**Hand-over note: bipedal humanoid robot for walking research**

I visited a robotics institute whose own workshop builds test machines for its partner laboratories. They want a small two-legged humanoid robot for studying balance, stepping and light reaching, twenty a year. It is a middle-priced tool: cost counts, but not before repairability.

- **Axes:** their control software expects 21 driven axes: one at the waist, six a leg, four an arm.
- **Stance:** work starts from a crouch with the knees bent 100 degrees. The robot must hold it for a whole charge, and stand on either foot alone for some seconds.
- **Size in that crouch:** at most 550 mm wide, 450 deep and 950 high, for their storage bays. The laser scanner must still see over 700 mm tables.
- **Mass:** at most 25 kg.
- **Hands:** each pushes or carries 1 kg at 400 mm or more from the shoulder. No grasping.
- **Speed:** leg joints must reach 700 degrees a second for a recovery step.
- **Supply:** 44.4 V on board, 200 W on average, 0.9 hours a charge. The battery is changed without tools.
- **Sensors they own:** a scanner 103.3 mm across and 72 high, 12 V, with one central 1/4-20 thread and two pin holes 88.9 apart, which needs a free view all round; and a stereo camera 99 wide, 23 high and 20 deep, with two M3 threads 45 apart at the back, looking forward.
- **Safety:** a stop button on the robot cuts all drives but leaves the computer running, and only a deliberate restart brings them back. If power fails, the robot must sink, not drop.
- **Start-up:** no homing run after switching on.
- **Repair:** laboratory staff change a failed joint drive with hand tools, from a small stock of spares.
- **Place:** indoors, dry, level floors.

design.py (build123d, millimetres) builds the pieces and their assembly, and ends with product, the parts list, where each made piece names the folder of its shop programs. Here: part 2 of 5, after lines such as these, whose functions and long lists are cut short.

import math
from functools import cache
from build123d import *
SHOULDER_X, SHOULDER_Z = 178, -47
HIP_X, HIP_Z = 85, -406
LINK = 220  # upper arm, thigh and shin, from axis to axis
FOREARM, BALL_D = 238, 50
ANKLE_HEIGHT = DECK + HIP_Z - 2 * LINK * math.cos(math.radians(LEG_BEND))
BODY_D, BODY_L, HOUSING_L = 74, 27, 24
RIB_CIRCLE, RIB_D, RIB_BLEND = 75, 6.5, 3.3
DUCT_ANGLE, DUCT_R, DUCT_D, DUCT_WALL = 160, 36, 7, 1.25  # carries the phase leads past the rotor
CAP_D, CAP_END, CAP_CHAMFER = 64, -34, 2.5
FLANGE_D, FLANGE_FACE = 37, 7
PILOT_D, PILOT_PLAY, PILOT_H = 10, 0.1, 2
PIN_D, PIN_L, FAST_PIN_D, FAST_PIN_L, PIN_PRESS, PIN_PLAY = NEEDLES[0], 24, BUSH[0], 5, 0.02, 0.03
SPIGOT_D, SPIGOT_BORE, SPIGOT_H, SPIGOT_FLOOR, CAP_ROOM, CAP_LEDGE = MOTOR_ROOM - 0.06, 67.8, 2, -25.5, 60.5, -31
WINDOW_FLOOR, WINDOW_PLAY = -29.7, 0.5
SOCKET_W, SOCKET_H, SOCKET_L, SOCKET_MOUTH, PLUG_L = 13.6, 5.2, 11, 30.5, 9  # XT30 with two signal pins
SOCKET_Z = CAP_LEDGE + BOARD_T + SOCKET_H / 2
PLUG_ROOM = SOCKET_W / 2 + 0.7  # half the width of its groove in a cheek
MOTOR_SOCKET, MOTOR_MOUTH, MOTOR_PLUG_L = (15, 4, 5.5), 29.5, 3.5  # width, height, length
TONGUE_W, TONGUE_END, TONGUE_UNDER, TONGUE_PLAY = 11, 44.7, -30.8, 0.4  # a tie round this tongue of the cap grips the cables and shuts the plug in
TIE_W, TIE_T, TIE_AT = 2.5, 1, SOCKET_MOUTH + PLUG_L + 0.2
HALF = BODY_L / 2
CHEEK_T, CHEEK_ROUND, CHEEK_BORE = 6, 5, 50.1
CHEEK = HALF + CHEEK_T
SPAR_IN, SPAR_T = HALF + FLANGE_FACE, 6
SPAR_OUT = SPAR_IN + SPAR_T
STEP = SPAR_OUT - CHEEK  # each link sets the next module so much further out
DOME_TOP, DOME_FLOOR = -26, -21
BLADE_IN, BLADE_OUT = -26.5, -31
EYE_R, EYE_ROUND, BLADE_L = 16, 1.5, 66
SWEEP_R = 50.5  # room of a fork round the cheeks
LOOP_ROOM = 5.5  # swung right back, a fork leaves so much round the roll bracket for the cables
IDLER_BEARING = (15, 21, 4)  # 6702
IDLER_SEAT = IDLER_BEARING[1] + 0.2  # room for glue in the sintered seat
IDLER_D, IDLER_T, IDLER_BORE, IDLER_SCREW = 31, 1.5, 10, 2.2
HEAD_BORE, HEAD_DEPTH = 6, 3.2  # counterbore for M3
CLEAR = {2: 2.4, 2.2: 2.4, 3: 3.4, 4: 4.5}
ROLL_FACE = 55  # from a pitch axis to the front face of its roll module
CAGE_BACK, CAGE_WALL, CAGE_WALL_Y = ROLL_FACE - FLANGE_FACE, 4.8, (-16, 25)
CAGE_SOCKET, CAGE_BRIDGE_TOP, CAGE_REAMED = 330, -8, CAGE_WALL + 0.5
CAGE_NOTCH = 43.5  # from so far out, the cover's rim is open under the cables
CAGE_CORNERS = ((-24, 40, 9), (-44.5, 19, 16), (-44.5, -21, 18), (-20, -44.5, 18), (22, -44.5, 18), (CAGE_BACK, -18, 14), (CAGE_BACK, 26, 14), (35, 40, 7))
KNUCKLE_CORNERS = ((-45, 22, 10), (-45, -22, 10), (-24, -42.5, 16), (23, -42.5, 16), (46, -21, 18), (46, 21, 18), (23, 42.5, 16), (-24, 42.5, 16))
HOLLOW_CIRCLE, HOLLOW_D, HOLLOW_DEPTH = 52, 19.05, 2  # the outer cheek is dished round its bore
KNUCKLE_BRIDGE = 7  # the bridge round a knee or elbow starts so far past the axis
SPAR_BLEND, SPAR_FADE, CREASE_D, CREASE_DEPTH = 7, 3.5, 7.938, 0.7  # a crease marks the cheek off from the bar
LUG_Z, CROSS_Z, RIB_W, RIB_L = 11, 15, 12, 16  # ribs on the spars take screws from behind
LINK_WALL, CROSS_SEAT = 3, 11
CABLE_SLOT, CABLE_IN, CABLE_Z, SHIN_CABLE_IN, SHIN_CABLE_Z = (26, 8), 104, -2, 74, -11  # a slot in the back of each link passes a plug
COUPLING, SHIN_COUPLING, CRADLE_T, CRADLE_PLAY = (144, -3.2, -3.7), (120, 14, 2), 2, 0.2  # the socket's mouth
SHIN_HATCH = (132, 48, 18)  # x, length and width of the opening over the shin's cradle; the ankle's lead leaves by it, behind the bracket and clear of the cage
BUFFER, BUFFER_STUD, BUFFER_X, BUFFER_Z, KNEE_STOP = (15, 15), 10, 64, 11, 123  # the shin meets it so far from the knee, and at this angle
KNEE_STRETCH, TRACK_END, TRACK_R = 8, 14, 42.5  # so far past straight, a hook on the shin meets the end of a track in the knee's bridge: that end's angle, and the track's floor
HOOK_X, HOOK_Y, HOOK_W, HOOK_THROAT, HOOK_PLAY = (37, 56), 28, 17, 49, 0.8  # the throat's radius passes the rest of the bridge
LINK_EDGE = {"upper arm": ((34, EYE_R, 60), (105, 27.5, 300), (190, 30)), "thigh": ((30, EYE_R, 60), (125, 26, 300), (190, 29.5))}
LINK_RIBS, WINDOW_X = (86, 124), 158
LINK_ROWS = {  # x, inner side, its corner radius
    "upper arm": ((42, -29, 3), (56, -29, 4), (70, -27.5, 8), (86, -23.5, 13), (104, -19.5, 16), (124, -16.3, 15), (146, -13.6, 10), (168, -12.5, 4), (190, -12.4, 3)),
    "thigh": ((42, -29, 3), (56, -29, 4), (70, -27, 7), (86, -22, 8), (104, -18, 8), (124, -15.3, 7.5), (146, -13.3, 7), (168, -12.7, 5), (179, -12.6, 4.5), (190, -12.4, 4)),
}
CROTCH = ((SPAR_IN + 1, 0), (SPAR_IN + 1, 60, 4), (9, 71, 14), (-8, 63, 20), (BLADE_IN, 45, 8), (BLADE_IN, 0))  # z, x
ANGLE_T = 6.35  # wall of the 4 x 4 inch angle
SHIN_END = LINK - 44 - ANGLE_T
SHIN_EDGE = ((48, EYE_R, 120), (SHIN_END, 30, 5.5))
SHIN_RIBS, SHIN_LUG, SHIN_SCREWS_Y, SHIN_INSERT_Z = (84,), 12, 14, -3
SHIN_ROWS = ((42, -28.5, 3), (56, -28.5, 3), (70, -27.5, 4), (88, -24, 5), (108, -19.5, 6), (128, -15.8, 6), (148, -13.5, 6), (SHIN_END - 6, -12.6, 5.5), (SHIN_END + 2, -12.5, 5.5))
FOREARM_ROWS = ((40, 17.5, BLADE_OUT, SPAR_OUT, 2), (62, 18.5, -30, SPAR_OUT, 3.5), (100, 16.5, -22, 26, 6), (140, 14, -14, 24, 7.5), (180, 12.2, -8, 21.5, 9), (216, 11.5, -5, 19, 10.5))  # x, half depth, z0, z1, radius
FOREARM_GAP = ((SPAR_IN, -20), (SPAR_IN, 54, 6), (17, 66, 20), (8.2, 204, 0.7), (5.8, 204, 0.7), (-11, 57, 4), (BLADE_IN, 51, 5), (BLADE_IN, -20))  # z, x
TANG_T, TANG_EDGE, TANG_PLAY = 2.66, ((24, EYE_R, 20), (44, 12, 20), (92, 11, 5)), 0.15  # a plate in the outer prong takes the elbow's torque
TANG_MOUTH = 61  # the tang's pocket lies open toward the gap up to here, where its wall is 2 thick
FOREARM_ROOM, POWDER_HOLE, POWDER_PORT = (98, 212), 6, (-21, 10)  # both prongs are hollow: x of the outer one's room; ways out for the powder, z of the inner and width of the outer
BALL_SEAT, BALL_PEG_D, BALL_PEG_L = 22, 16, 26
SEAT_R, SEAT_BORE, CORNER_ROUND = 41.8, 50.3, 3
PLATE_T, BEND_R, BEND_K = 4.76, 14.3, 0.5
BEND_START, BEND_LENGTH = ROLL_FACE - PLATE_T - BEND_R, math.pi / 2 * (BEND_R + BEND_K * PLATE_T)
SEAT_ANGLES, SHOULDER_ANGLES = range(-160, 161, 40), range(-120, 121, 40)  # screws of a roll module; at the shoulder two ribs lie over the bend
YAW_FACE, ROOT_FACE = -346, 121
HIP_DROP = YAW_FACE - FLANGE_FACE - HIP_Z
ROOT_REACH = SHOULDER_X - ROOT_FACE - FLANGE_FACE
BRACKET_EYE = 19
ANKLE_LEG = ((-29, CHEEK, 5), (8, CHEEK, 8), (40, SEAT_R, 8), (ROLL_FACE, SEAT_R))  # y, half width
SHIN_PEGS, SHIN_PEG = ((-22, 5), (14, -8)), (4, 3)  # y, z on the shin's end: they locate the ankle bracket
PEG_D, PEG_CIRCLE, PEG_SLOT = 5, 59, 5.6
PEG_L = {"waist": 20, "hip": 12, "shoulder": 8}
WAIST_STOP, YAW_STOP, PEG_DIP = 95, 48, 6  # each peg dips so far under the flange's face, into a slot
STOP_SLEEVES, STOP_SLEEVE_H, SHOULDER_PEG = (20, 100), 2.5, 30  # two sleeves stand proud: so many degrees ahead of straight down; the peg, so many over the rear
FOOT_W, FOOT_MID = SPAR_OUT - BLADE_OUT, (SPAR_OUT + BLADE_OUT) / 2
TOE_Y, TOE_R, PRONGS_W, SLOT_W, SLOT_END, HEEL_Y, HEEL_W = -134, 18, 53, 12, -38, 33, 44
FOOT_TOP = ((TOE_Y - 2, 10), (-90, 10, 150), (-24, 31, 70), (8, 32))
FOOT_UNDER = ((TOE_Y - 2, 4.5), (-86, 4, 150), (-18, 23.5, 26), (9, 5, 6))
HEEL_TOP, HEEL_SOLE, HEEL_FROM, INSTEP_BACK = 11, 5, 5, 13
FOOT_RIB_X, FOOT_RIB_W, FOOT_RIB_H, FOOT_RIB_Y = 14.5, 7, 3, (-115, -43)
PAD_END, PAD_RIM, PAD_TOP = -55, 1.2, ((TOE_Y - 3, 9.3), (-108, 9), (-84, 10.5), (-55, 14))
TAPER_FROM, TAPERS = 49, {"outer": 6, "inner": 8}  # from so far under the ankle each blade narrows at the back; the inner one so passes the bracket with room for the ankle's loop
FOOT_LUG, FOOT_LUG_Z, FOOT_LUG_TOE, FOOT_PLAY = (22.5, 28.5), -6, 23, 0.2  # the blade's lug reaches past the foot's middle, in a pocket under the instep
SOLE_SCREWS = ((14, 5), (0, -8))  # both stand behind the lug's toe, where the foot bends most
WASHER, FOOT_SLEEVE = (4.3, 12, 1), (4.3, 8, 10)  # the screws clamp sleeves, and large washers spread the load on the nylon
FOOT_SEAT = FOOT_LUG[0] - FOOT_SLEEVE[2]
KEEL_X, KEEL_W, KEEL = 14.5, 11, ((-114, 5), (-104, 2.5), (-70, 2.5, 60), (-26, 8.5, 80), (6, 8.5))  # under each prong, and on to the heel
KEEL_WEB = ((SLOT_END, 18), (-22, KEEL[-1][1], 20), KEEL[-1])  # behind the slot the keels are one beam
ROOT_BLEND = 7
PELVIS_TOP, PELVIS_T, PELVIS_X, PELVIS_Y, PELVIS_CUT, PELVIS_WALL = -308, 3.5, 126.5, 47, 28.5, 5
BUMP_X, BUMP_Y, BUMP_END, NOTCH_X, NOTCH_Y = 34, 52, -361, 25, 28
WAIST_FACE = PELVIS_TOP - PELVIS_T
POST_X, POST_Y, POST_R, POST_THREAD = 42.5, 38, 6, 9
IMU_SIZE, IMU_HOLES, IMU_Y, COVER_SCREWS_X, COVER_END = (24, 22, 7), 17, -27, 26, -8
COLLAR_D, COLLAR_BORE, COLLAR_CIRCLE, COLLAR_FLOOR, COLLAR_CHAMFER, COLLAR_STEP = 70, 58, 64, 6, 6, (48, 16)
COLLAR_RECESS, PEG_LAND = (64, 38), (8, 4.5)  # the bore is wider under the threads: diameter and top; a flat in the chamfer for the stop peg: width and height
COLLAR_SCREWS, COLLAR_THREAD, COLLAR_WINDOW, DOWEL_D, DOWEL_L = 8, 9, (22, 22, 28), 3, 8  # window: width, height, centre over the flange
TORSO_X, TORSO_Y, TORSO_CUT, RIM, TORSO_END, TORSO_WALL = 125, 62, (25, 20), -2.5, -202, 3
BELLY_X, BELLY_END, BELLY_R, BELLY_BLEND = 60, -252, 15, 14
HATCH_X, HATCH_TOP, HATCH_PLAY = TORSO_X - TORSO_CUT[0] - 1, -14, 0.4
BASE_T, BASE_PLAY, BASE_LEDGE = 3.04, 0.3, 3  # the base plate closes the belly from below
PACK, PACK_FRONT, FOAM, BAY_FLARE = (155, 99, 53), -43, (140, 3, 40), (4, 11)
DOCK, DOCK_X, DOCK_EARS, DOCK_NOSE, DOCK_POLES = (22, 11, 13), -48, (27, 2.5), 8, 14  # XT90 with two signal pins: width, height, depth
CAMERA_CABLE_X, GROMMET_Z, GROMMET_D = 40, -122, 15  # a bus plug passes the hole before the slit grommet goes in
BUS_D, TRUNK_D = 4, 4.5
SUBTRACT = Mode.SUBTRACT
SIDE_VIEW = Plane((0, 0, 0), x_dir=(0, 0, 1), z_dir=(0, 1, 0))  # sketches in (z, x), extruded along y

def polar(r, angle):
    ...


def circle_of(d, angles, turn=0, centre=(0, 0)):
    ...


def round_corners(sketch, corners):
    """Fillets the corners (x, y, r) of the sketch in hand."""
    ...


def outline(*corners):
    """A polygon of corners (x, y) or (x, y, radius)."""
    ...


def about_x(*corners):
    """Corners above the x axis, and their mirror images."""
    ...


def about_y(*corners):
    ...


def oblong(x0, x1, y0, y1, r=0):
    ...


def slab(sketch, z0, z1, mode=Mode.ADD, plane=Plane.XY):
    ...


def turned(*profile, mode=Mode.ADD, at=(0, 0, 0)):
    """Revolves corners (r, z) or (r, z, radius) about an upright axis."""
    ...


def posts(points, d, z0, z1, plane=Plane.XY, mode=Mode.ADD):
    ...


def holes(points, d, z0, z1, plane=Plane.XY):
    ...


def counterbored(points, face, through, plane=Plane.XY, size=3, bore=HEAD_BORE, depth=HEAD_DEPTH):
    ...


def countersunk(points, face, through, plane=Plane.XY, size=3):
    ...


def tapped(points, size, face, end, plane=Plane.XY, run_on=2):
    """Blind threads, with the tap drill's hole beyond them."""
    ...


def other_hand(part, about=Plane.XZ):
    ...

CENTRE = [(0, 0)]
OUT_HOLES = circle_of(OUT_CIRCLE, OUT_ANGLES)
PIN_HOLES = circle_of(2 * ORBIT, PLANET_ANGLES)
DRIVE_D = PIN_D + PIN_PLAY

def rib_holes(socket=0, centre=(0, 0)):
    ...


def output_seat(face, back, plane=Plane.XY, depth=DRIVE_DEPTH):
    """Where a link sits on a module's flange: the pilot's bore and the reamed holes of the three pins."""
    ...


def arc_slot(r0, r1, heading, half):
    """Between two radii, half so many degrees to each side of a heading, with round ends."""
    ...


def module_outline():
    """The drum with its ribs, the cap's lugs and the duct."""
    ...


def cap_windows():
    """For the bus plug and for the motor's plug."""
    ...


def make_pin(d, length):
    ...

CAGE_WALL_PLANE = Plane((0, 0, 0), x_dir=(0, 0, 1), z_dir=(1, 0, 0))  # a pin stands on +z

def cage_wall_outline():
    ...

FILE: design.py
def cheek_bore(face, centre=(0, 0)):
    """The bore for a module's boss, in its shallow dish."""
    holes([centre], CHEEK_BORE, face - CHEEK_T, face)
    with Locations((*centre, face - HOLLOW_DEPTH + HOLLOW_D / 2)):
        Torus(HOLLOW_CIRCLE / 2, HOLLOW_D / 2, mode=SUBTRACT)


@cache
def make_left_cage():
    with BuildPart() as piece:
        slab(outline(*CAGE_CORNERS), HALF, CHEEK)
        fillet(piece.faces().sort_by(Axis.Z)[-1].edges(), CHEEK_ROUND)
        slab(cage_wall_outline(), -HALF, HALF)
        cheek_bore(CHEEK)
        counterbored(rib_holes(CAGE_SOCKET), CHEEK, HALF)
        holes(OUT_HOLES, CLEAR[3], CAGE_BACK - CAGE_WALL, CAGE_BACK, CAGE_WALL_PLANE)
        output_seat(CAGE_BACK, CAGE_BACK - CAGE_WALL, CAGE_WALL_PLANE, CAGE_REAMED)  # one pin's reamer runs out in the cheek
    return piece.part


def make_right_cage():
    return other_hand(make_left_cage())


@cache
def domed_cheek(corners):
    """The inner cheek: it covers the module's cap and carries the idler bearing."""
    with BuildPart() as piece:
        slab(outline(*corners), -CHEEK, -HALF)
        fillet(piece.faces().sort_by(Axis.Z)[0].edges(), CHEEK_ROUND)
        turned((0, DOME_TOP), (26.5, DOME_TOP, 14), (35.2, 1 - CHEEK), (0, 1 - CHEEK))
    return piece.part


def tongue_room(end):
    half, root = PLUG_ROOM, CAP_D / 2
    return outline(*about_x((root - 3, half + 1), (root + 1, half + 1), (root + 2, half), (end, half)))


def hollow_cheek(socket, at=(0, 0, 0)):
    """Cuts a domed cheek for the cap, the idler bearing, the screws, the plugs, the tongue and its tie."""
    room, plane = CAP_D / 2 + 0.5, Plane(at)
    turned((0, -HALF), (room, -HALF), (room, DOME_FLOOR + CAP_CHAMFER + 0.2), (room - CAP_CHAMFER - 0.2, DOME_FLOOR), (IDLER_SEAT / 2, DOME_FLOOR), (IDLER_SEAT / 2, DOME_FLOOR - IDLER_BEARING[2]),
           (IDLER_BEARING[1] / 2 - 1.5, DOME_FLOOR - IDLER_BEARING[2]), (IDLER_BEARING[1] / 2 - 1.5, DOME_TOP - 1), (0, DOME_TOP - 1), mode=SUBTRACT, at=at)
    counterbored(rib_holes(socket), -CHEEK - 3, -HALF, plane, depth=HEAD_DEPTH + 3)
    slab(Rot(0, 0, socket) * oblong(room - 3, LINK - WINDOW_X, -PLUG_ROOM, PLUG_ROOM), HALF + SOCKET_Z - SOCKET_H / 2 - 0.5, -HALF, SUBTRACT, plane)
    slab(Rot(0, 0, socket) * tongue_room(TONGUE_END + TONGUE_PLAY), HALF + TONGUE_UNDER - TONGUE_PLAY, -HALF, SUBTRACT, plane)
    slab(Rot(0, 0, socket) * tongue_room(TIE_AT + TIE_W + TONGUE_PLAY), HALF + TONGUE_UNDER - TIE_T, -HALF, SUBTRACT, plane)
    for hand in (1, -1):  # the motor's plug lies on another side in a left and a right limb
        slab(Rot(0, 0, socket + hand * DUCT_ANGLE) * oblong(room - 3, DUCT_R + DUCT_D / 2 + 1, -MOTOR_SOCKET[0] / 2 - 0.5, MOTOR_SOCKET[0] / 2 + 0.5), HALF + WINDOW_FLOOR - 0.3, -HALF, SUBTRACT, plane)


@cache
def make_left_cage_cover():
    with BuildSketch() as bridge:
        add(outline(*CAGE_CORNERS))
        add(oblong(-60, 20, -60, CAGE_BRIDGE_TOP), mode=Mode.INTERSECT)
        Circle((RIB_CIRCLE + RIB_D) / 2 + 0.5, mode=SUBTRACT)
    with BuildPart() as piece:
        add(domed_cheek(CAGE_CORNERS))
        slab(bridge.sketch, -HALF, HALF - 0.3)
        hollow_cheek(CAGE_SOCKET)
        slab(Rot(0, 0, CAGE_SOCKET) * oblong(CAGE_NOTCH, ROLL_FACE, -PLUG_ROOM, PLUG_ROOM), -CHEEK, -HALF, SUBTRACT)
    return piece.part


def make_right_cage_cover():
    return other_hand(make_left_cage_cover())


def idler_hub_profile():
    stub, end = IDLER_BEARING[0] / 2 - 0.01, DOME_FLOOR - BLADE_OUT
    return [(IDLER_BORE / 2, -IDLER_T), (IDLER_D / 2 - 0.5, -IDLER_T), (IDLER_D / 2, 0.5 - IDLER_T), (IDLER_D / 2, 0), (stub, 0), (stub, end - 0.5), (stub - 0.5, end), (IDLER_BORE / 2, end)]


def make_idler_hub():
    """z = 0 on the blade's face; the stub points to +z."""
    with BuildPart() as piece:
        turned(*idler_hub_profile())
        countersunk(OUT_HOLES, -IDLER_T, 0, size=IDLER_SCREW)
    return piece.part


# ---------------------------------------------------------------- spars: the flat outer side of each link
def bar_outline(edge, eye=EYE_R):
    with BuildSketch() as sketch:
        add(outline(*about_x((0, eye), *edge)))
        Circle(eye)
    return sketch.sketch


@cache
def spar_outline(link, grow=0):
    """Eye, bar and the next joint's cheek. grow widens the eye: the rim's round follows that line, and so fades out toward the eye."""
    neck, *rest = LINK_EDGE[link]
    with BuildSketch() as sketch:
        add(bar_outline(((neck[0], neck[1] + grow, neck[2]), *rest), EYE_R + grow))
        with Locations((LINK, 0)):
            add(outline(*KNUCKLE_CORNERS))
        round_corners(sketch, [(LINK - 37, side * rest[-1][1], SPAR_BLEND) for side in (1, -1)])
    return sketch.sketch


@cache
def shin_outline(grow=0):
    neck, end = SHIN_EDGE
    return bar_outline(((neck[0], neck[1] + grow, neck[2]), end), EYE_R + grow)


def shin_flanks():
    """The shin's outline, run on past its end."""
    neck, (x, y, _) = SHIN_EDGE
    return bar_outline((neck, (x + 4, y + 4 * (y - neck[1]) / (x - neck[0]))))


def half_depth(sketch, x):
    across = Axis((x, 0, 0), (0, 1, 0))
    return max(p.Y for edge in sketch.edges() if edge.bounding_box().size.X > 0.1 for p in edge.find_intersection_points(across))


def rounded_plate(sketch, r):
    with BuildPart() as plate:
        slab(sketch, SPAR_IN, SPAR_OUT)
        fillet(plate.faces().sort_by(Axis.Z)[-1].edges(), r)
    return plate.part


def rib_outline(x, play=0):
    return oblong(x - RIB_L / 2 - play, x + RIB_L / 2 + play, -RIB_W / 2 - play, RIB_W / 2 + play, 2)


def spar_features(ribs):
    for x in ribs:
        slab(rib_outline(x), LUG_Z, SPAR_IN)
        holes([(CROSS_Z, x)], 4, -RIB_W / 2, RIB_W / 2, SIDE_VIEW)
    counterbored(OUT_HOLES, SPAR_OUT, SPAR_IN)
    output_seat(SPAR_IN, SPAR_OUT)


def crease_path():
    """An arc across the bar, round the cheek's screws."""
    return [(LINK - 37, -31), (LINK - 46, 0), (LINK - 37, 31)]


def crease():
    height = SPAR_OUT - CREASE_DEPTH + CREASE_D / 2
    with BuildPart() as groove:
        with BuildLine() as path:
            ThreePointArc(*[(x, y, height) for x, y in crease_path()])
        with BuildSketch(Plane(path.line @ 0, z_dir=path.line % 0)):
            Circle(CREASE_D / 2)
        sweep()
    return groove.part


def link_spar(link):
    with BuildPart() as piece:
        slab(spar_outline(link), SPAR_IN, SPAR_OUT)
        add(rounded_plate(spar_outline(link, SPAR_FADE), CHEEK_ROUND), mode=Mode.INTERSECT)
        spar_features(LINK_RIBS)
        add(crease(), mode=SUBTRACT)
        cheek_bore(SPAR_OUT, (LINK, 0))
        counterbored(rib_holes(180, (LINK, 0)), SPAR_OUT, SPAR_IN)
    return piece.part


def make_upper_arm_spar():
    return link_spar("upper arm")


def make_thigh_spar():
    return link_spar("thigh")


def shin_lug_outline(play=0):
    return oblong(SHIN_END - SHIN_LUG - play, SHIN_END + play, -SHIN_SCREWS_Y - 6 - play, SHIN_SCREWS_Y + 6 + play)


SHIN_SCREWS = [(side * SHIN_SCREWS_Y, CROSS_Z + 1) for side in (1, -1)]
SHIN_INSERTS = [(y, SHIN_INSERT_Z) for y in (-SHIN_SCREWS_Y, SHIN_SCREWS_Y - 9)]


def make_shin_spar():
    with BuildPart() as piece:
        slab(shin_outline(), SPAR_IN, SPAR_OUT)
        add(rounded_plate(shin_outline(SPAR_FADE), CHEEK_ROUND), mode=Mode.INTERSECT)
        slab(shin_lug_outline(), LUG_Z, SPAR_IN)
        holes(SHIN_SCREWS, 4, SHIN_END - SHIN_LUG, SHIN_END, Plane.YZ)
        spar_features(SHIN_RIBS)
    return piece.part


def foot_blade_outline():
    """Its toe reaches forward, to take the moment of a load on the prongs."""
    end, top = (ANKLE_HEIGHT - z for z in FOOT_LUG)
    with BuildSketch() as sketch:
        add(outline((0, -EYE_R), (top, -EYE_R, 5), (top, -FOOT_LUG_TOE, 1.8), (end, -FOOT_LUG_TOE, 2), (end, EYE_R - TAPERS["outer"], 3), (TAPER_FROM, EYE_R, 20), (0, EYE_R)))
        Circle(EYE_R)
    return sketch.sketch


def foot_lug_outline():
    with BuildSketch() as sketch:
        add(foot_blade_outline())
        add(oblong(ANKLE_HEIGHT - FOOT_LUG[1], ANKLE_HEIGHT, -2 * EYE_R, 2 * EYE_R), mode=Mode.INTERSECT)
    return sketch.sketch


FOOT_SCREWS = [(y, x + FOOT_MID) for x, y in SOLE_SCREWS]


@cache
def make_left_foot_blade():
    with BuildPart() as piece:
        add(rounded_plate(foot_blade_outline(), EYE_ROUND))
        slab(foot_lug_outline(), FOOT_LUG_Z, SPAR_IN)
        holes(FOOT_SCREWS, 4, ANKLE_HEIGHT - FOOT_LUG[1], ANKLE_HEIGHT - FOOT_LUG[0], Plane.YZ)
        spar_features(())
    return piece.part


def make_right_foot_blade():
    return other_hand(make_left_foot_blade())


# ---------------------------------------------------------------- sculpted bodies of the links; on the left, +y is their back
@cache
def inner_blade(length, width=EYE_R):
    with BuildPart() as piece:
        slab(bar_outline(((34, EYE_R), (length, width, 9)) if width > EYE_R else ((length, width, 9),)), BLADE_OUT, BLADE_IN)
        fillet(piece.faces().sort_by(Axis.Z)[0].edges(), EYE_ROUND)
    return piece.part


def idler_holes(plane=Plane.XY):
    holes(CENTRE, IDLER_BEARING[0] + 0.2, BLADE_OUT, BLADE_IN, plane)
    holes(OUT_HOLES, IDLER_SCREW - 0.5, BLADE_OUT, BLADE_IN, plane)


def link_loft(rows, sketch, wall=0):
    """A channel along x, flat toward the spar and sculpted on the inner side; with wall, the room in it."""
    sections = []
    for x, z, r in rows:
        y, top, low, corner = half_depth(sketch, x) - wall, SPAR_IN + wall, z + 1.1 * wall, max(r - wall, 1.5)
        sections.append(Plane.YZ.offset(x) * outline((-y, low, corner), (y, low, corner), (y, top), (-y, top)))
    with BuildPart() as piece:
        loft(sections)
    return piece.part


def fork_room():
    slab(outline(*CROTCH), -40, 40, SUBTRACT, SIDE_VIEW)
    holes(CENTRE, 2 * SWEEP_R, BLADE_IN + 4, SPAR_OUT)
    roll_axis = Plane((0, 0, 0), z_dir=(*polar(1, 90 - RANGES["hip pitch"][1]), 0))
    holes(CENTRE, 2 * (SEAT_R + LOOP_ROOM), ROLL_FACE - ANGLE_T - LOOP_ROOM, ROLL_FACE + BODY_L, roll_axis)


def shoulder_room():
    # the shoulder bracket's seat runs straight on into its bend, and nears the fork of an arm that is swung back and rolled in
    seat = Plane(Rot(0, 0, -RANGES["arm swing"][1]) * Rot(0, RANGES["shoulder roll"][0], 0))
    section, bend = oblong(0, SEAT_R + LOOP_ROOM, ROLL_FACE - PLATE_T - LOOP_ROOM, ROLL_FACE + BODY_L, LOOP_ROOM), PLATE_T + BEND_R - ROOT_REACH
    slab(section, bend, 0, SUBTRACT, seat)
    revolve(seat.offset(bend) * section, Axis(seat.from_local_coords((0, BEND_START, bend)), -seat.x_dir), 90, mode=SUBTRACT)


def coupling_seat(link, s=1):
    """At the mouth of a link's cable socket, which looks up the link; s: 1 on the left, -1 on the right."""
    x, y, z = SHIN_COUPLING if link == "shin" else COUPLING
    return Plane((x, s * y, z), x_dir=(-1, 0, 0), z_dir=(0, s, 0) if link == "shin" else (0, 0, 1))


def cradle(link):
    """A shelf between two notched walls, which keep plug and socket together and take the cable's pull. In upper arm and thigh the far wall closes the channel."""
    seat, half, top = coupling_seat(link), SOCKET_W / 2, SOCKET_H / 2
    near, far, notch = PLUG_L + CRADLE_PLAY, -SOCKET_L - CRADLE_PLAY, BUS_D / 2 + CRADLE_PLAY
    with BuildPart() as piece:
        slab(oblong(far, near, -half, half), -top - CRADLE_T, -top, plane=seat)
        if link == "shin":
            for x in (near, far - CRADLE_T):
                slab(oblong(x, x + CRADLE_T, -30, half), -top - 3 * CRADLE_T, top, plane=seat)
        else:
            slab(oblong(near, near + CRADLE_T, -half, half), -20, top, plane=seat)
            slab(oblong(COUPLING[0] - WINDOW_X, far, -40, 40), -20, 40, plane=seat)
        slab(oblong(far - 5, near + 5, -notch, notch), -top, 40, SUBTRACT, seat)
    return piece.part


def hollow_link(link, rows, sketch, span, ribs):
    """Hollows a body from x = span[0] to span[1], and leaves its cradle, and a cross wall at each of the spar's ribs."""
    with BuildPart() as room:
        add(link_loft([row for row in rows if row[0] > span[0] - 10], sketch, LINK_WALL))
        slab(oblong(*span, -40, 40), -40, 40, Mode.INTERSECT)
        add(cradle(link), mode=SUBTRACT)
        for x in ribs:
            slab(oblong(x - RIB_L / 2 - 2.5, x + RIB_L / 2 + 2.5, -40, 40), LUG_Z - 3, 40, SUBTRACT)
    add(room.part, mode=SUBTRACT)
    for x in ribs:
        slab(rib_outline(x, 0.15), LUG_Z - 0.5, SPAR_IN, SUBTRACT)
        holes([(CROSS_Z, x)], CLEAR[4], 0, 40, SIDE_VIEW)
        holes([(CROSS_Z, x)], 7.6, CROSS_SEAT, 40, SIDE_VIEW)


def cable_slot(x, z, size=CABLE_SLOT, floor=8):
    with BuildSketch() as slot:
        with Locations((z, x)):
            SlotOverall(*size, rotation=90)
    slab(slot.sketch, floor, 40, SUBTRACT, SIDE_VIEW)


@cache
def buffer_seat(s=1):
    """On the back of a thigh, square to the shin's back as the knee reaches its stop; s: 1 on the left, -1 on the right."""
    (x0, y0, _), (x1, y1, _) = SHIN_EDGE
    shin = Pos(LINK, 0, BUFFER_Z) * Rot(0, 0, s * KNEE_STOP)
    touch = shin * Pos(BUFFER_X, s * half_depth(shin_flanks(), BUFFER_X)) * Rot(0, 0, s * math.degrees(math.atan2(y1 - y0, x1 - x0)))
    return Plane(touch * Pos(0, s * BUFFER[1]) * Rot(s * 90, 0, 0))


def knee_track():
    """A rebate round the back of the knee's bridge, in which the shin's hook runs."""
    with BuildSketch() as sketch:
        add(Rot(0, 0, TRACK_END) * oblong(0, SWEEP_R, 0, SWEEP_R))
        Circle(TRACK_R, mode=SUBTRACT)
    return sketch.sketch


def knee_hook():
    """At the back of the shin's crotch; its radial face stops the knee before the cable's loop tightens."""
    face, (tip, root) = TRACK_END + KNEE_STRETCH, HOOK_X
    with BuildSketch() as throat:
        Circle(HOOK_THROAT)
        add(Rot(0, 0, face) * oblong(0, SWEEP_R, -SWEEP_R, 0), mode=Mode.INTERSECT)
    with BuildSketch() as sketch:
        add(outline((tip, 0), (root, 0), (root, HOOK_Y, 10), (tip, HOOK_Y, 4)))
        Circle(TRACK_R + HOOK_PLAY, mode=SUBTRACT)
        add(throat.sketch, mode=SUBTRACT)
        round_corners(sketch, [(*polar(HOOK_THROAT, face), 1.5)])
    return sketch.sketch


@cache
def link_body(link):
    """Upper arm or thigh: inner blade, channel, and the next joint's domed cheek with its bridge."""
    joint = (LINK, 0, STEP)
    with BuildSketch() as bridge:
        add(outline(*KNUCKLE_CORNERS))
        add(oblong(KNUCKLE_BRIDGE, 60, -60, 60), mode=Mode.INTERSECT)
        Circle(BODY_D / 2 + 1, mode=SUBTRACT)
        with Locations(*circle_of(RIB_CIRCLE, range(-80, 81, 20))):
            Circle(RIB_D / 2 + 0.5, mode=SUBTRACT)
        with Locations(*circle_of(2 * DUCT_R, (DUCT_ANGLE, -DUCT_ANGLE), 180)):
            Circle(DUCT_D / 2 + DUCT_WALL + 0.5, mode=SUBTRACT)
    window = outline((STEP - HALF, WINDOW_X, 9), (SPAR_IN + 1, WINDOW_X, 5), (SPAR_IN + 1, LINK), (STEP - HALF, LINK))
    with BuildPart() as piece:
        add(link_loft(LINK_ROWS[link], bar_outline(LINK_EDGE[link])))
        fork_room()
        slab(window, -45, 45, SUBTRACT, SIDE_VIEW)
        add(inner_blade(BLADE_L, EYE_R + 1.5))
        if link == "upper arm":
            shoulder_room()
        with Locations(joint):
            add(domed_cheek(KNUCKLE_CORNERS))
        slab(bridge.sketch, -HALF, HALF - 0.3, plane=Plane(joint))
        if link == "thigh":
            posts(CENTRE, BUFFER[0] + 1, -42, 0, buffer_seat())
            holes(CENTRE, 5, -BUFFER_STUD - 1.5, 0, buffer_seat())
            slab(knee_track(), HALF - HOOK_W - 2 * HOOK_PLAY, HALF, SUBTRACT, Plane(joint))
        hollow_link(link, LINK_ROWS[link], bar_outline(LINK_EDGE[link]), (76, WINDOW_X + 16), LINK_RIBS)
        hollow_cheek(180, joint)
        cable_slot(CABLE_IN, CABLE_Z)
        idler_holes()
    return piece.part


def make_left_upper_arm():
    return link_body("upper arm")


def make_right_upper_arm():
    return other_hand(link_body("upper arm"))


def make_left_thigh():
    return link_body("thigh")


def make_right_thigh():
    return other_hand(link_body("thigh"))


@cache
def make_left_shin():
    with BuildPart() as piece:
        add(link_loft(SHIN_ROWS, shin_flanks()))
        slab(outline(*about_x((0, 40), (SHIN_END - 10, 40), (SHIN_END, 26))), -40, 40, Mode.INTERSECT)
        slab(outline((SPAR_IN + 1, 0), (SPAR_IN + 1, SWEEP_R + 2), (BLADE_IN, SWEEP_R + 2, 5), (BLADE_IN, 0)), -40, 40, SUBTRACT, SIDE_VIEW)
        add(inner_blade(BLADE_L))
        slab(knee_hook(), HALF - HOOK_PLAY - HOOK_W, HALF - HOOK_PLAY)
        hollow_link("shin", SHIN_ROWS, shin_flanks(), (60, SHIN_END - SHIN_LUG - 3), SHIN_RIBS)
        slab(shin_lug_outline(0.2), LUG_Z - 0.5, SPAR_IN, SUBTRACT)
        holes(SHIN_INSERTS, 5, SHIN_END - 11, SHIN_END, Plane.YZ)
        cable_slot(SHIN_CABLE_IN, SHIN_CABLE_Z)
        cable_slot(SHIN_HATCH[0], SHIN_COUPLING[2], SHIN_HATCH[1:], SHIN_COUPLING[1] + SOCKET_H / 2)
        for y, z in SHIN_PEGS:
            with Locations(Plane.YZ.offset(SHIN_END).location * Pos(y, z, -1)):
                add(make_pin(SHIN_PEG[0], SHIN_PEG[1] + 1))
        idler_holes()
    return piece.part


def make_right_shin():
    return other_hand(make_left_shin())


def make_forearm_tang():
    with BuildPart() as piece:
        slab(bar_outline(TANG_EDGE), SPAR_IN, SPAR_IN + TANG_T)
        holes(OUT_HOLES, CLEAR[3], SPAR_IN, SPAR_IN + TANG_T)
        holes(CENTRE, PILOT_D, SPAR_IN, SPAR_IN + TANG_T)
        holes(PIN_HOLES, DRIVE_D, SPAR_IN, SPAR_IN + TANG_T)
    return piece.part


def forearm_room():
    """The hollows of both prongs. They meet behind the ball's peg, and open through it, at the inner prong's root and into the tang's pocket."""
    (start, end), (inner_z, port), wall = FOREARM_ROOM, POWDER_PORT, LINK_WALL
    walled_gap = offset(outline(*FOREARM_GAP), wall, mode=Mode.PRIVATE)
    with BuildPart() as room:
        loft([Plane.YZ.offset(x) * oblong(wall - y, y - wall, z0 + wall, z1 - wall, max(r - wall, 1.5)) for x, y, z0, z1, r in FOREARM_ROWS[1:]])
        slab(outline((BLADE_OUT, 0), (STEP, 0), (STEP, start), (SPAR_OUT, start), (SPAR_OUT, end), (BLADE_OUT, end)), -40, 40, Mode.INTERSECT, SIDE_VIEW)
        slab(walled_gap, -40, 40, SUBTRACT, SIDE_VIEW)
        posts([(0, STEP)], POWDER_HOLE, end, FOREARM + BALL_PEG_L, Plane.YZ)
        posts([(0, inner_z)], POWDER_HOLE, FOREARM_ROWS[0][0], FOREARM_ROWS[1][0] + wall, Plane.YZ)
        slab(oblong(TANG_MOUTH, start, -port / 2, port / 2), SPAR_IN - TANG_PLAY, SPAR_IN + TANG_T + TANG_PLAY)
    return room.part


def make_forearm():
    end, pocket = FOREARM - BALL_SEAT, offset(bar_outline(TANG_EDGE), TANG_PLAY, mode=Mode.PRIVATE)
    with BuildSketch() as mouth:
        add(pocket)
        add(oblong(0, TANG_MOUTH, -20, 20), mode=Mode.INTERSECT)
    with BuildPart() as piece:
        loft([Plane.YZ.offset(x) * oblong(-y, y, z0, z1, r) for x, y, z0, z1, r in FOREARM_ROWS])
        blade = bar_outline(((FOREARM_ROWS[0][0], FOREARM_ROWS[0][1]),))
        slab(blade, BLADE_OUT, SPAR_OUT)
        slab(outline(*FOREARM_GAP), -40, 40, SUBTRACT, SIDE_VIEW)
        posts([(0, STEP)], BALL_PEG_D, end, end + BALL_PEG_L, Plane.YZ)
        # the outer prong slides over the tang; the idler hub and the heads of the tang's screws keep it there
        slab(pocket, SPAR_IN - TANG_PLAY, SPAR_IN + TANG_T + TANG_PLAY, SUBTRACT)
        slab(mouth.sketch, STEP, SPAR_IN, SUBTRACT)
        slab(oblong(-20, 34, -20, 20), SPAR_IN, SPAR_IN + TANG_T + TANG_PLAY, SUBTRACT)
        add(forearm_room(), mode=SUBTRACT)
        holes(OUT_HOLES, HEAD_BORE, SPAR_IN, SPAR_OUT)
        holes(CENTRE, PILOT_D, SPAR_IN, SPAR_OUT)
        idler_holes()
    return piece.part


def make_hand_ball():
    """Its seat faces -z."""
    with BuildPart() as piece:
        Sphere(BALL_D / 2)
        holes(CENTRE, BALL_D, -BALL_D, -BALL_SEAT)
        holes(CENTRE, BALL_PEG_D + 0.1, -BALL_SEAT, BALL_PEG_L - BALL_SEAT + 0.5)
    return piece.part


# ---------------------------------------------------------------- brackets: z = 0 on the flange that carries them, the roll module at +y
def seat_outline(reach):
    """In (z, x): the plate that a roll module is screwed to, reach from the corner."""
    with BuildSketch() as sketch:
        add(oblong(0, reach, -SEAT_R, SEAT_R))
        with Locations((reach, 0)):
            Circle(SEAT_R)
    return sketch.sketch

def bracket_leg_outline(corner):
    """In (x, y): from the eye out to the seat's width."""
    with BuildSketch() as sketch:
        with BuildLine():
            slope = math.degrees(math.atan2(corner, SEAT_R) - math.acos(BRACKET_EYE / math.hypot(SEAT_R, corner)))
            touch = polar(BRACKET_EYE, slope)
            Polyline(touch, (SEAT_R, corner), (SEAT_R, ROLL_FACE), (-SEAT_R, ROLL_FACE), (-SEAT_R, corner), (-touch[0], touch[1]))
            ThreePointArc((-touch[0], touch[1]), (0, -BRACKET_EYE), touch)
        make_face()
    return sketch.sketch


BRACKET_OUTPUT = Plane((0, 0, 0), x_dir=(0, 1, 0), z_dir=(0, 0, 1))  # a pin stands on +y
ROOT_OUTPUT = Plane((0, 0, 0), x_dir=(0, -1, 0), z_dir=(0, 0, 1))  # at the shoulder on -y, where the thinner plate isn't bent by the load
PEG_AT = [(0, PEG_CIRCLE / 2)]
SHOULDER_PEGS = circle_of(RIB_CIRCLE, (90 + SHOULDER_PEG, 90 - SHOULDER_PEG))  # the hole for the left arm's peg, and for the right's


def seat_holes(reach, thickness, angles=SEAT_ANGLES):
    holes([(reach, 0)], SEAT_BORE, ROLL_FACE - thickness, ROLL_FACE, SIDE_VIEW)
    countersunk(circle_of(RIB_CIRCLE, angles, centre=(reach, 0)), ROLL_FACE - thickness, ROLL_FACE, SIDE_VIEW)


def shoulder_leg_outline():
    """In the flat; its taper ends amid the bend."""
    return bracket_leg_outline(BEND_START + BEND_LENGTH / 2)


def hip_leg_outline():
    return bracket_leg_outline(ROLL_FACE - ANGLE_T - 8)


def make_shoulder_bracket():
    inside, outer = ROLL_FACE - PLATE_T, BEND_R + PLATE_T
    narrow = half_depth(Rot(0, 0, -90) * shoulder_leg_outline(), BEND_START)
    with BuildPart() as piece:
        slab(outline((-30, 0), (ROLL_FACE, 0, outer), (ROLL_FACE, 100), (inside, 100), (inside, PLATE_T, BEND_R), (-30, PLATE_T)), -SEAT_R, SEAT_R, plane=Plane.YZ)
        slab(shoulder_leg_outline() + oblong(-SEAT_R, SEAT_R, BEND_START, ROLL_FACE), 0, 100, Mode.INTERSECT)
        for s in (1, -1):  # the taper runs on round the bend
            edge = lambda a: oblong(s * (narrow + (SEAT_R - narrow) * a / 45), s * (SEAT_R + 5), -outer - 1, 1 - BEND_R)
            loft([Pos(0, BEND_START, outer) * Rot(90 + a, 0, 0) * edge(a) for a in (0, 17, 34, 51)], mode=SUBTRACT)
        slab(seat_outline(ROOT_REACH), -30, ROLL_FACE, Mode.INTERSECT, SIDE_VIEW)
        seat_holes(ROOT_REACH, PLATE_T, SHOULDER_ANGLES)
        countersunk(OUT_HOLES, PLATE_T, 0, ROOT_OUTPUT)
        output_seat(0, PLATE_T, ROOT_OUTPUT)
        holes(SHOULDER_PEGS, PEG_D - PIN_PRESS, 0, PLATE_T)
    return piece.part


def make_hip_bracket():
    inside = ROLL_FACE - ANGLE_T
    with BuildPart() as piece:
        slab(hip_leg_outline(), 0, ANGLE_T)
        slab(seat_outline(HIP_DROP), inside, ROLL_FACE, plane=SIDE_VIEW)
        seat_holes(HIP_DROP, ANGLE_T)
        countersunk(OUT_HOLES, ANGLE_T, 0, BRACKET_OUTPUT)
        output_seat(0, ANGLE_T, BRACKET_OUTPUT)
        holes(PEG_AT, PEG_D - PIN_PRESS, 0, ANGLE_T)
    return piece.part


ANKLE_REACH = LINK - SHIN_END
ANKLE_SCREWS = [(z - STEP, y) for y, z in SHIN_SCREWS] + [(z - STEP, y) for y, z in SHIN_INSERTS]
ANKLE_PEGS, ANKLE_PEG_HOLE = [(STEP - z, y) for y, z in SHIN_PEGS], SHIN_PEG[0] + 0.4


def ankle_leg_outline():
    return outline(*about_y(*[(c[1], c[0], *c[2:]) for c in ANKLE_LEG]))


@cache
def make_left_ankle_bracket():
    """z = 0 on the shin's end; x points inward on the left leg."""
    screws = [(-x, y) for x, y in ANKLE_SCREWS]
    with BuildPart() as piece:
        slab(ankle_leg_outline(), 0, ANGLE_T)
        slab(seat_outline(ANKLE_REACH), ROLL_FACE - ANGLE_T, ROLL_FACE, plane=SIDE_VIEW)
        fillet(piece.edges().filter_by(Axis.X).sort_by_distance((0, ROLL_FACE, 0))[0], CORNER_ROUND)
        seat_holes(ANKLE_REACH, ANGLE_T)
        countersunk(screws, ANGLE_T, 0, size=4)
        holes(ANKLE_PEGS, ANKLE_PEG_HOLE, 0, ANGLE_T)
    return piece.part


def make_right_ankle_bracket():
    return other_hand(make_left_ankle_bracket(), Plane.YZ)


# ---------------------------------------------------------------- foot
FOOT_LINK = Plane((-FOOT_MID, 0, ANKLE_HEIGHT), x_dir=(0, 0, -1), z_dir=(1, 0, 0))  # the left ankle's frame in the foot's


def foot_plan(grow=0):
    half, slot, heel = PRONGS_W / 2 + grow, SLOT_W / 2 - grow, HEEL_W / 2 + grow
    with BuildSketch() as sketch:
        add(outline(*about_y((half, TOE_Y - grow, TOE_R + grow), (half, PAD_END + 5), (FOOT_W / 2 + grow, -EYE_R), (FOOT_W / 2 + grow, 11), (heel, 17), (heel, HEEL_Y + grow, 11 + grow))))
        add(outline(*about_y((slot, TOE_Y - 10), (slot, SLOT_END, slot - 0.1))), mode=SUBTRACT)
        round_corners(sketch, [(side * slot, TOE_Y - grow, 2 + grow) for side in (1, -1)])
    return sketch.sketch


@cache
def foot_sole():
    """Arch, prongs and heel, without the fork."""
    side = outline(*FOOT_UNDER, (HEEL_Y + 2, HEEL_SOLE), (HEEL_Y + 2, HEEL_TOP), (INSTEP_BACK + 1, HEEL_TOP, 6), (INSTEP_BACK, FOOT_LUG[0]), *FOOT_TOP[::-1])
    with BuildPart() as piece:
        slab(side, -FOOT_W, FOOT_W, plane=Plane.YZ)
        slab(foot_plan(), 0, 40, Mode.INTERSECT)
        for s in (1, -1):  # the heel is narrower than the fork
            slab(outline((s * HEEL_W / 2, 0), (s * FOOT_W, 0), (s * FOOT_W, 21), (s * FOOT_W / 2, 21), (s * HEEL_W / 2, HEEL_TOP)), -HEEL_Y, 20, SUBTRACT, Plane.XZ)
    return piece.part


def foot_keels():
    inside = ((KEEL[-1][0], 24), (-20, 26))
    for x in (KEEL_X, -KEEL_X):
        slab(outline(*KEEL, *inside, (-86, 8), (KEEL[0][0], 8)), x - KEEL_W / 2, x + KEEL_W / 2, plane=Plane.YZ)
    slab(outline(*KEEL_WEB, *inside), -KEEL_X, KEEL_X, plane=Plane.YZ)


def foot_rib():
    """A bead that runs along one prong, round the slot's end and back along the other."""
    tip, bend = FOOT_RIB_Y
    outer, inner = FOOT_RIB_X + FOOT_RIB_W / 2, FOOT_RIB_X - FOOT_RIB_W / 2
    with BuildSketch() as plan:
        with BuildLine():
            for r in (outer, inner):
                ThreePointArc((r, bend), (0, bend + r), (-r, bend))
                for side in (1, -1):
                    Line((side * r, bend), (side * r, tip))
            for side in (1, -1):
                ThreePointArc((side * outer, tip), (side * FOOT_RIB_X, tip - FOOT_RIB_W / 2), (side * inner, tip))
        make_face()
    lifted = lambda dz: [(c[0], c[1] + dz, *c[2:]) for c in FOOT_TOP]
    with BuildPart() as piece:
        slab(outline(*lifted(-2), *lifted(FOOT_RIB_H)[::-1]), -FOOT_W, FOOT_W, plane=Plane.YZ)
        slab(plan.sketch, 0, 40, Mode.INTERSECT)
        crest = [f for f in piece.faces() if f.normal_at().Z > 0.5]
        fillet([e for f in crest for e in f.edges() if sum(e in g.edges() for g in crest) == 1], FOOT_RIB_H - 1)
    return piece.part


def foot_inner_blade():
    end, back = ANKLE_HEIGHT - FOOT_LUG[0], EYE_R - TAPERS["inner"]
    with BuildSketch() as sketch:
        add(outline((0, -EYE_R), (end, -EYE_R, 8), (end, back, 3), (ANKLE_HEIGHT - FOOT_TOP[-1][1], back, 4), (TAPER_FROM, EYE_R, 12), (0, EYE_R)))
        Circle(EYE_R)
    with BuildPart() as piece:
        slab(sketch.sketch, BLADE_OUT, BLADE_IN)
        fillet(piece.faces().sort_by(Axis.Z)[0].edges(), EYE_ROUND)
    return piece.part


@cache
def make_left_foot():
    fork, floor, roof = FOOT_LINK.location, ANKLE_HEIGHT - FOOT_LUG[0], ANKLE_HEIGHT - FOOT_LUG[1] - FOOT_PLAY
    front, toe = -EYE_R - FOOT_PLAY, -FOOT_LUG_TOE - FOOT_PLAY
    blade_room = outline((0, front), (roof, front, 4.8), (roof, toe), (floor, toe), (floor, EYE_R), (0, EYE_R))
    with BuildPart() as piece:
        add(foot_sole())
        add(foot_rib())
        foot_keels()
        add(fork * foot_inner_blade())
        for s, face in ((1, BLADE_IN - FOOT_MID), (-1, SPAR_IN - FOOT_MID - FOOT_PLAY)):  # the instep blends into both blades
            slab(outline((face, 29), (face + s * 12, 29), (face + s * 12, 31), (face + s, 32, ROOT_BLEND), (face + s, 39.5), (face, 39.5)), TAPERS["inner"] + 0.5 - EYE_R, EYE_R - 1, plane=Plane.XZ)
        slab(oblong(FOOT_LUG_Z - FOOT_MID - 0.5, FOOT_W, toe, EYE_R), FOOT_LUG[0], FOOT_LUG[1] + FOOT_PLAY, SUBTRACT)
        slab(blade_room, SPAR_IN - FOOT_PLAY, SPAR_OUT + 1, SUBTRACT, FOOT_LINK)
        holes(SOLE_SCREWS, FOOT_SLEEVE[1] + 0.2, 0, FOOT_LUG[0])
        holes(SOLE_SCREWS, WASHER[1] + 0.6, 0, FOOT_SEAT)
        idler_holes(FOOT_LINK)
    return piece.part


def make_right_foot():
    return other_hand(make_left_foot(), Plane.YZ)


def heel_plan(grow=0):
    half = HEEL_W / 2 + grow
    return outline(*about_y((half, HEEL_FROM), (half, HEEL_Y + grow, 11 + grow)))


def pad_room():
    """All that lies above the foot's underside, inside its outline."""
    with BuildPart() as piece:
        slab(outline(*FOOT_UNDER, (HEEL_Y + 2, HEEL_SOLE), (HEEL_Y + 2, 40), (FOOT_UNDER[0][0], 40)), -FOOT_W, FOOT_W, plane=Plane.YZ)
        slab(foot_plan(), 0, 40, Mode.INTERSECT)
        foot_keels()
    return piece.part


@cache
def make_left_toe_pad():
    """For the prong on +x of either foot."""
    with BuildPart() as piece:
        slab(outline((PAD_TOP[0][0], 1.5), (TOE_Y + 16, 0), (PAD_END, 0), *PAD_TOP[::-1]), 0, FOOT_W, plane=Plane.YZ)
        slab(foot_plan(PAD_RIM), -1, 20, Mode.INTERSECT)
        add(pad_room(), mode=SUBTRACT)
    return piece.part


def make_right_toe_pad():
    return other_hand(make_left_toe_pad(), Plane.YZ)


def make_heel_pad():
    with BuildPart() as piece:
        slab(heel_plan(PAD_RIM), 0, HEEL_TOP - 1)
        add(foot_sole(), mode=SUBTRACT)
        holes([(side * x, y) for x, y in SOLE_SCREWS[:1] for side in (1, -1)], WASHER[1] + 0.6, 0, HEEL_TOP)  # the way to the rear screw of either foot
    return piece.part


# ---------------------------------------------------------------- pelvis and torso: z = 0 on the deck
REAR = 90  # the sockets of waist and hip yaw modules look to the back
HIPS = [(side * HIP_X, 0) for side in (1, -1)]
POSTS = [(sx * POST_X, sy * POST_Y) for sx in (1, -1) for sy in (1, -1)]
FLOOR_END = YAW_FACE - PLATE_T
IMU_SCREWS = [(side * IMU_HOLES / 2, 0) for side in (1, -1)]
IMU_HOLES_AT = [(x, IMU_Y) for x, _ in IMU_SCREWS]
SENSOR_SCREWS = [(side * COVER_SCREWS_X, IMU_Y) for side in (1, -1)]
SPACER_END, SPACER_BORE, SPACER_WINDOW = YAW_FACE - WAIST_FACE, CAP_D + 0.6, TONGUE_UNDER - TIE_T - 0.2
WING, PELVIS_ROUND = PELVIS_X - PELVIS_CUT, 1


def pelvis_outline():
    return outline(*about_y((BUMP_X, -BUMP_Y, 2), (BUMP_X + 4, -PELVIS_Y, 6.6), (WING, -PELVIS_Y, 3), (PELVIS_X, PELVIS_CUT - PELVIS_Y, 3), (PELVIS_X, PELVIS_Y - PELVIS_CUT, 3), (WING, PELVIS_Y, 3),
                            (NOTCH_X, PELVIS_Y, 3), (NOTCH_X - 6, NOTCH_Y + 13, 6.6)))


def pelvis_wall_outline():
    """The front wall, with a boss between each pair of modules."""
    back = PELVIS_WALL - PELVIS_Y
    with BuildSketch() as sketch:
        add(outline(*about_y((WING, -60), (WING, back), (POST_X + 14, back, 6.6), (POST_X, -POST_Y + 12, 4), (POST_X - 14, back, 6.6))))
        add(pelvis_outline(), mode=Mode.INTERSECT)
    return sketch.sketch


def pelvis_apron_outline(half):
    """The part of the front wall that passes the floor."""
    with BuildSketch() as sketch:
        add(oblong(-half, half, -60, PELVIS_WALL - PELVIS_Y - 1))
        add(pelvis_outline(), mode=Mode.INTERSECT)
    return sketch.sketch


def waist_slot():
    """The collar's peg runs in it."""
    return arc_slot((PEG_CIRCLE - PEG_SLOT) / 2, (PEG_CIRCLE + PEG_SLOT) / 2, REAR, WAIST_STOP)


def make_pelvis():
    with BuildPart() as piece:
        slab(pelvis_outline(), WAIST_FACE, PELVIS_TOP)
        fillet(piece.faces().sort_by(Axis.Z)[-1].edges(), PELVIS_ROUND)
        slab(pelvis_wall_outline(), YAW_FACE, WAIST_FACE)
        slab(pelvis_apron_outline(WING), FLOOR_END, YAW_FACE)
        slab(pelvis_apron_outline(BUMP_X + 3), BUMP_END, FLOOR_END)
        posts([p for p in POSTS if p[1] > 0], 2 * POST_R, YAW_FACE, WAIST_FACE)
        tapped(POSTS, 4, YAW_FACE, YAW_FACE + POST_THREAD, run_on=2.5)
        holes(CENTRE, CHEEK_BORE, WAIST_FACE, PELVIS_TOP)
        slab(waist_slot(), WAIST_FACE, PELVIS_TOP, SUBTRACT)
        for centre in CENTRE + HIPS:
            countersunk(rib_holes(REAR, centre), PELVIS_TOP, WAIST_FACE)
    return piece.part


def pelvis_floor_outline():
    front = PELVIS_WALL - PELVIS_Y - 0.7
    return outline(*about_y((WING + 4, front, 3), (PELVIS_X, PELVIS_CUT - PELVIS_Y, 3), (PELVIS_X, PELVIS_Y - PELVIS_CUT, 3), (WING, PELVIS_Y, 3), (NOTCH_X + 6, PELVIS_Y, 3), (NOTCH_X, NOTCH_Y, 3)))


def yaw_bore(centre):
    """For a module's boss, with the notch that the hip bracket's peg runs in."""
    reach, apex = (PEG_CIRCLE + PEG_SLOT) / 2, -PEG_D / 2 / math.sin(math.radians(YAW_STOP))
    with BuildSketch() as sketch:
        Circle(reach)
        add(outline((0, apex), *circle_of(4 * reach, (-YAW_STOP, 0, YAW_STOP), REAR, (0, apex))), mode=Mode.INTERSECT)
        Circle(SEAT_BORE / 2)
    return Pos(centre) * sketch.sketch


def make_pelvis_floor():
    with BuildPart() as piece:
        slab(pelvis_floor_outline(), FLOOR_END, YAW_FACE)
        for centre in HIPS:
            slab(yaw_bore(centre), FLOOR_END, YAW_FACE, SUBTRACT)
            countersunk(rib_holes(REAR, centre), FLOOR_END, YAW_FACE)
        countersunk(POSTS, FLOOR_END, YAW_FACE, size=4)
        holes(SENSOR_SCREWS, 3, FLOOR_END, YAW_FACE)
        holes(IMU_HOLES_AT, 2, FLOOR_END, YAW_FACE)
    return piece.part


def spacer_windows():
    """For the cap's tongue with its tie, and for the motor's plug: outline and floor."""
    half = SOCKET_W / 2 + 1.2
    return (oblong(CAP_ROOM / 2 - 8, TONGUE_END + 5, -half, half), SPACER_WINDOW), (cap_windows()[1], WINDOW_FLOOR)


def make_yaw_spacer():
    """Stands on a hip yaw module's ribs, round its cap; in the module's frame."""
    with BuildPart() as piece:
        slab(module_outline(), SPACER_END, -BODY_L)
        holes(CENTRE, SPACER_BORE, SPACER_END, -BODY_L)
        holes(rib_holes(), CLEAR[3], SPACER_END, -BODY_L)
        for window, floor in spacer_windows():
            slab(window, floor, -BODY_L, SUBTRACT)
    return piece.part


def make_sensor_cover():
    front, half, wall = PELVIS_WALL - PELVIS_Y - 0.7, BUMP_X + 3, 1.6
    with BuildPart() as piece:
        slab(oblong(-half, half, front, COVER_END, 2), BUMP_END, FLOOR_END)
        slab(oblong(wall - half, half - wall, front + wall, COVER_END - wall, 1), BUMP_END + wall, FLOOR_END, SUBTRACT)
        posts(SENSOR_SCREWS, 9.5, BUMP_END, FLOOR_END)
        counterbored(SENSOR_SCREWS, BUMP_END, FLOOR_END, depth=FLOOR_END - BUMP_END - 4)
        slab(oblong(-3, 3, COVER_END - 3, COVER_END), FLOOR_END - 6, FLOOR_END, SUBTRACT)
    return piece.part


COLLAR_H = BELLY_END - WAIST_FACE - FLANGE_FACE
COLLAR_HOLES = circle_of(COLLAR_CIRCLE, [(k + 0.5) * 360 / COLLAR_SCREWS for k in range(COLLAR_SCREWS)])
COLLAR_DOWELS, DOWEL_DEPTH = circle_of(COLLAR_CIRCLE, (0, 180)), DOWEL_L - 3
PEG_DEPTH = PEG_L["waist"] - PEG_DIP
COLLAR_OUTPUT = Plane((0, 0, 0), x_dir=(0, 1, 0), z_dir=(0, 0, 1))


def waist_collar_profile():
    outer, inner, step, step_top = COLLAR_D / 2, COLLAR_BORE / 2, COLLAR_STEP[0] / 2, COLLAR_STEP[1]
    return [(PILOT_D / 2, 0), (outer - 10, 0), (outer, COLLAR_CHAMFER), (outer, COLLAR_H), (inner + 0.3, COLLAR_H), (inner, COLLAR_H - 0.3), (inner, step_top), (step, step_top), (step, COLLAR_FLOOR + 2),
            (step - 2, COLLAR_FLOOR), (PILOT_D / 2, COLLAR_FLOOR)]


def peg_land():
    """It runs out through the chamfer, so that the drill for the stop peg starts square."""
    with BuildSketch() as sketch:
        with Locations((0, (PEG_CIRCLE + COLLAR_D) / 4)):
            SlotCenterToCenter((COLLAR_D - PEG_CIRCLE) / 2, PEG_LAND[0], rotation=90)
    return sketch.sketch


def make_waist_collar():
    """z = 0 on the waist module's flange."""
    with BuildPart() as piece:
        turned(*waist_collar_profile())
        holes(CENTRE, COLLAR_RECESS[0], COLLAR_STEP[1], COLLAR_RECESS[1])
        slab(peg_land(), 0, PEG_LAND[1], SUBTRACT)
        countersunk(OUT_HOLES, COLLAR_FLOOR, 0, COLLAR_OUTPUT)
        output_seat(0, COLLAR_FLOOR, COLLAR_OUTPUT)
        holes(PEG_AT, PEG_D - PIN_PRESS, 0, PEG_DEPTH)
        holes(PEG_AT, PEG_D - 0.2, 0, PEG_DEPTH + 0.6)
        tapped(COLLAR_HOLES, 3, COLLAR_H, COLLAR_H - COLLAR_THREAD)
        holes(COLLAR_DOWELS, DOWEL_D - PIN_PRESS, COLLAR_H, COLLAR_H - DOWEL_DEPTH)
        holes(COLLAR_DOWELS, DOWEL_D - 0.2, COLLAR_H, COLLAR_H - DOWEL_DEPTH - 0.6)
        slab(collar_window(), 0, COLLAR_D / 2, SUBTRACT, SIDE_VIEW)
    return piece.part


def collar_window():
    width, height, centre = COLLAR_WINDOW
    return oblong(centre - height / 2, centre + height / 2, -width / 2, width / 2, 5)


FRONT_VIEW = Plane((0, 0, 0), x_dir=(1, 0, 0), z_dir=(0, -1, 0))  # sketches in (x, z), extruded toward the front
ROOT_PLANES = [Plane((0, 0, SHOULDER_Z), x_dir=(0, 0, -1), z_dir=(side, 0, 0)) for side in (1, -1)]
TORSO_FLOOR = TORSO_END + TORSO_WALL
BASE_Z, BASE_BORE = BELLY_END + BASE_T, COLLAR_BORE - 6
ROOT_WALL = TORSO_X - ROOT_FACE
DOCK_Z = TORSO_FLOOR + PACK[2] / 2


def torso_plan(wall=0, side_wall=0):
    x, y, (cx, cy) = TORSO_X - side_wall, TORSO_Y - wall, TORSO_CUT
    return outline(*about_y((x - cx + wall / 2, -y), (x, cy - y - wall / 2), (x, y - cy + wall / 2), (x - cx + wall / 2, y)))


def hatch_outline(play=0, low=TORSO_FLOOR, high=HATCH_TOP):
    return oblong(play - HATCH_X, HATCH_X - play, low + play, high - play)


def belly_room(inset=0):
    x, y = BELLY_X - TORSO_WALL - inset, TORSO_Y - TORSO_WALL - inset
    return oblong(-x, x, -y, y, BELLY_R - TORSO_WALL - inset)


def dock_plan(play=0):
    """The battery's socket from above; its ears slide down a slot."""
    half, ears, back = DOCK[0] / 2 + play, DOCK_EARS[0] / 2 + play, PACK_FRONT - DOCK[2]
    return Pos(DOCK_X, 0) * outline(*about_y((ears, back - play), (ears, back + DOCK_EARS[1] + play), (half, back + DOCK_EARS[1] + play), (half, PACK_FRONT + play)))


def belly_plan(wider=0):
    return oblong(-BELLY_X - wider, BELLY_X + wider, -TORSO_Y, TORSO_Y, BELLY_R)


def grommet_plane(side):
    """On the outer face of a rear corner, where an arm's cable leaves."""
    cx, cy = TORSO_CUT
    return Plane((side * (TORSO_X - cx / 2), TORSO_Y - cy / 2, GROMMET_Z), x_dir=(0, 0, 1), z_dir=(side * cy, cx, 0))
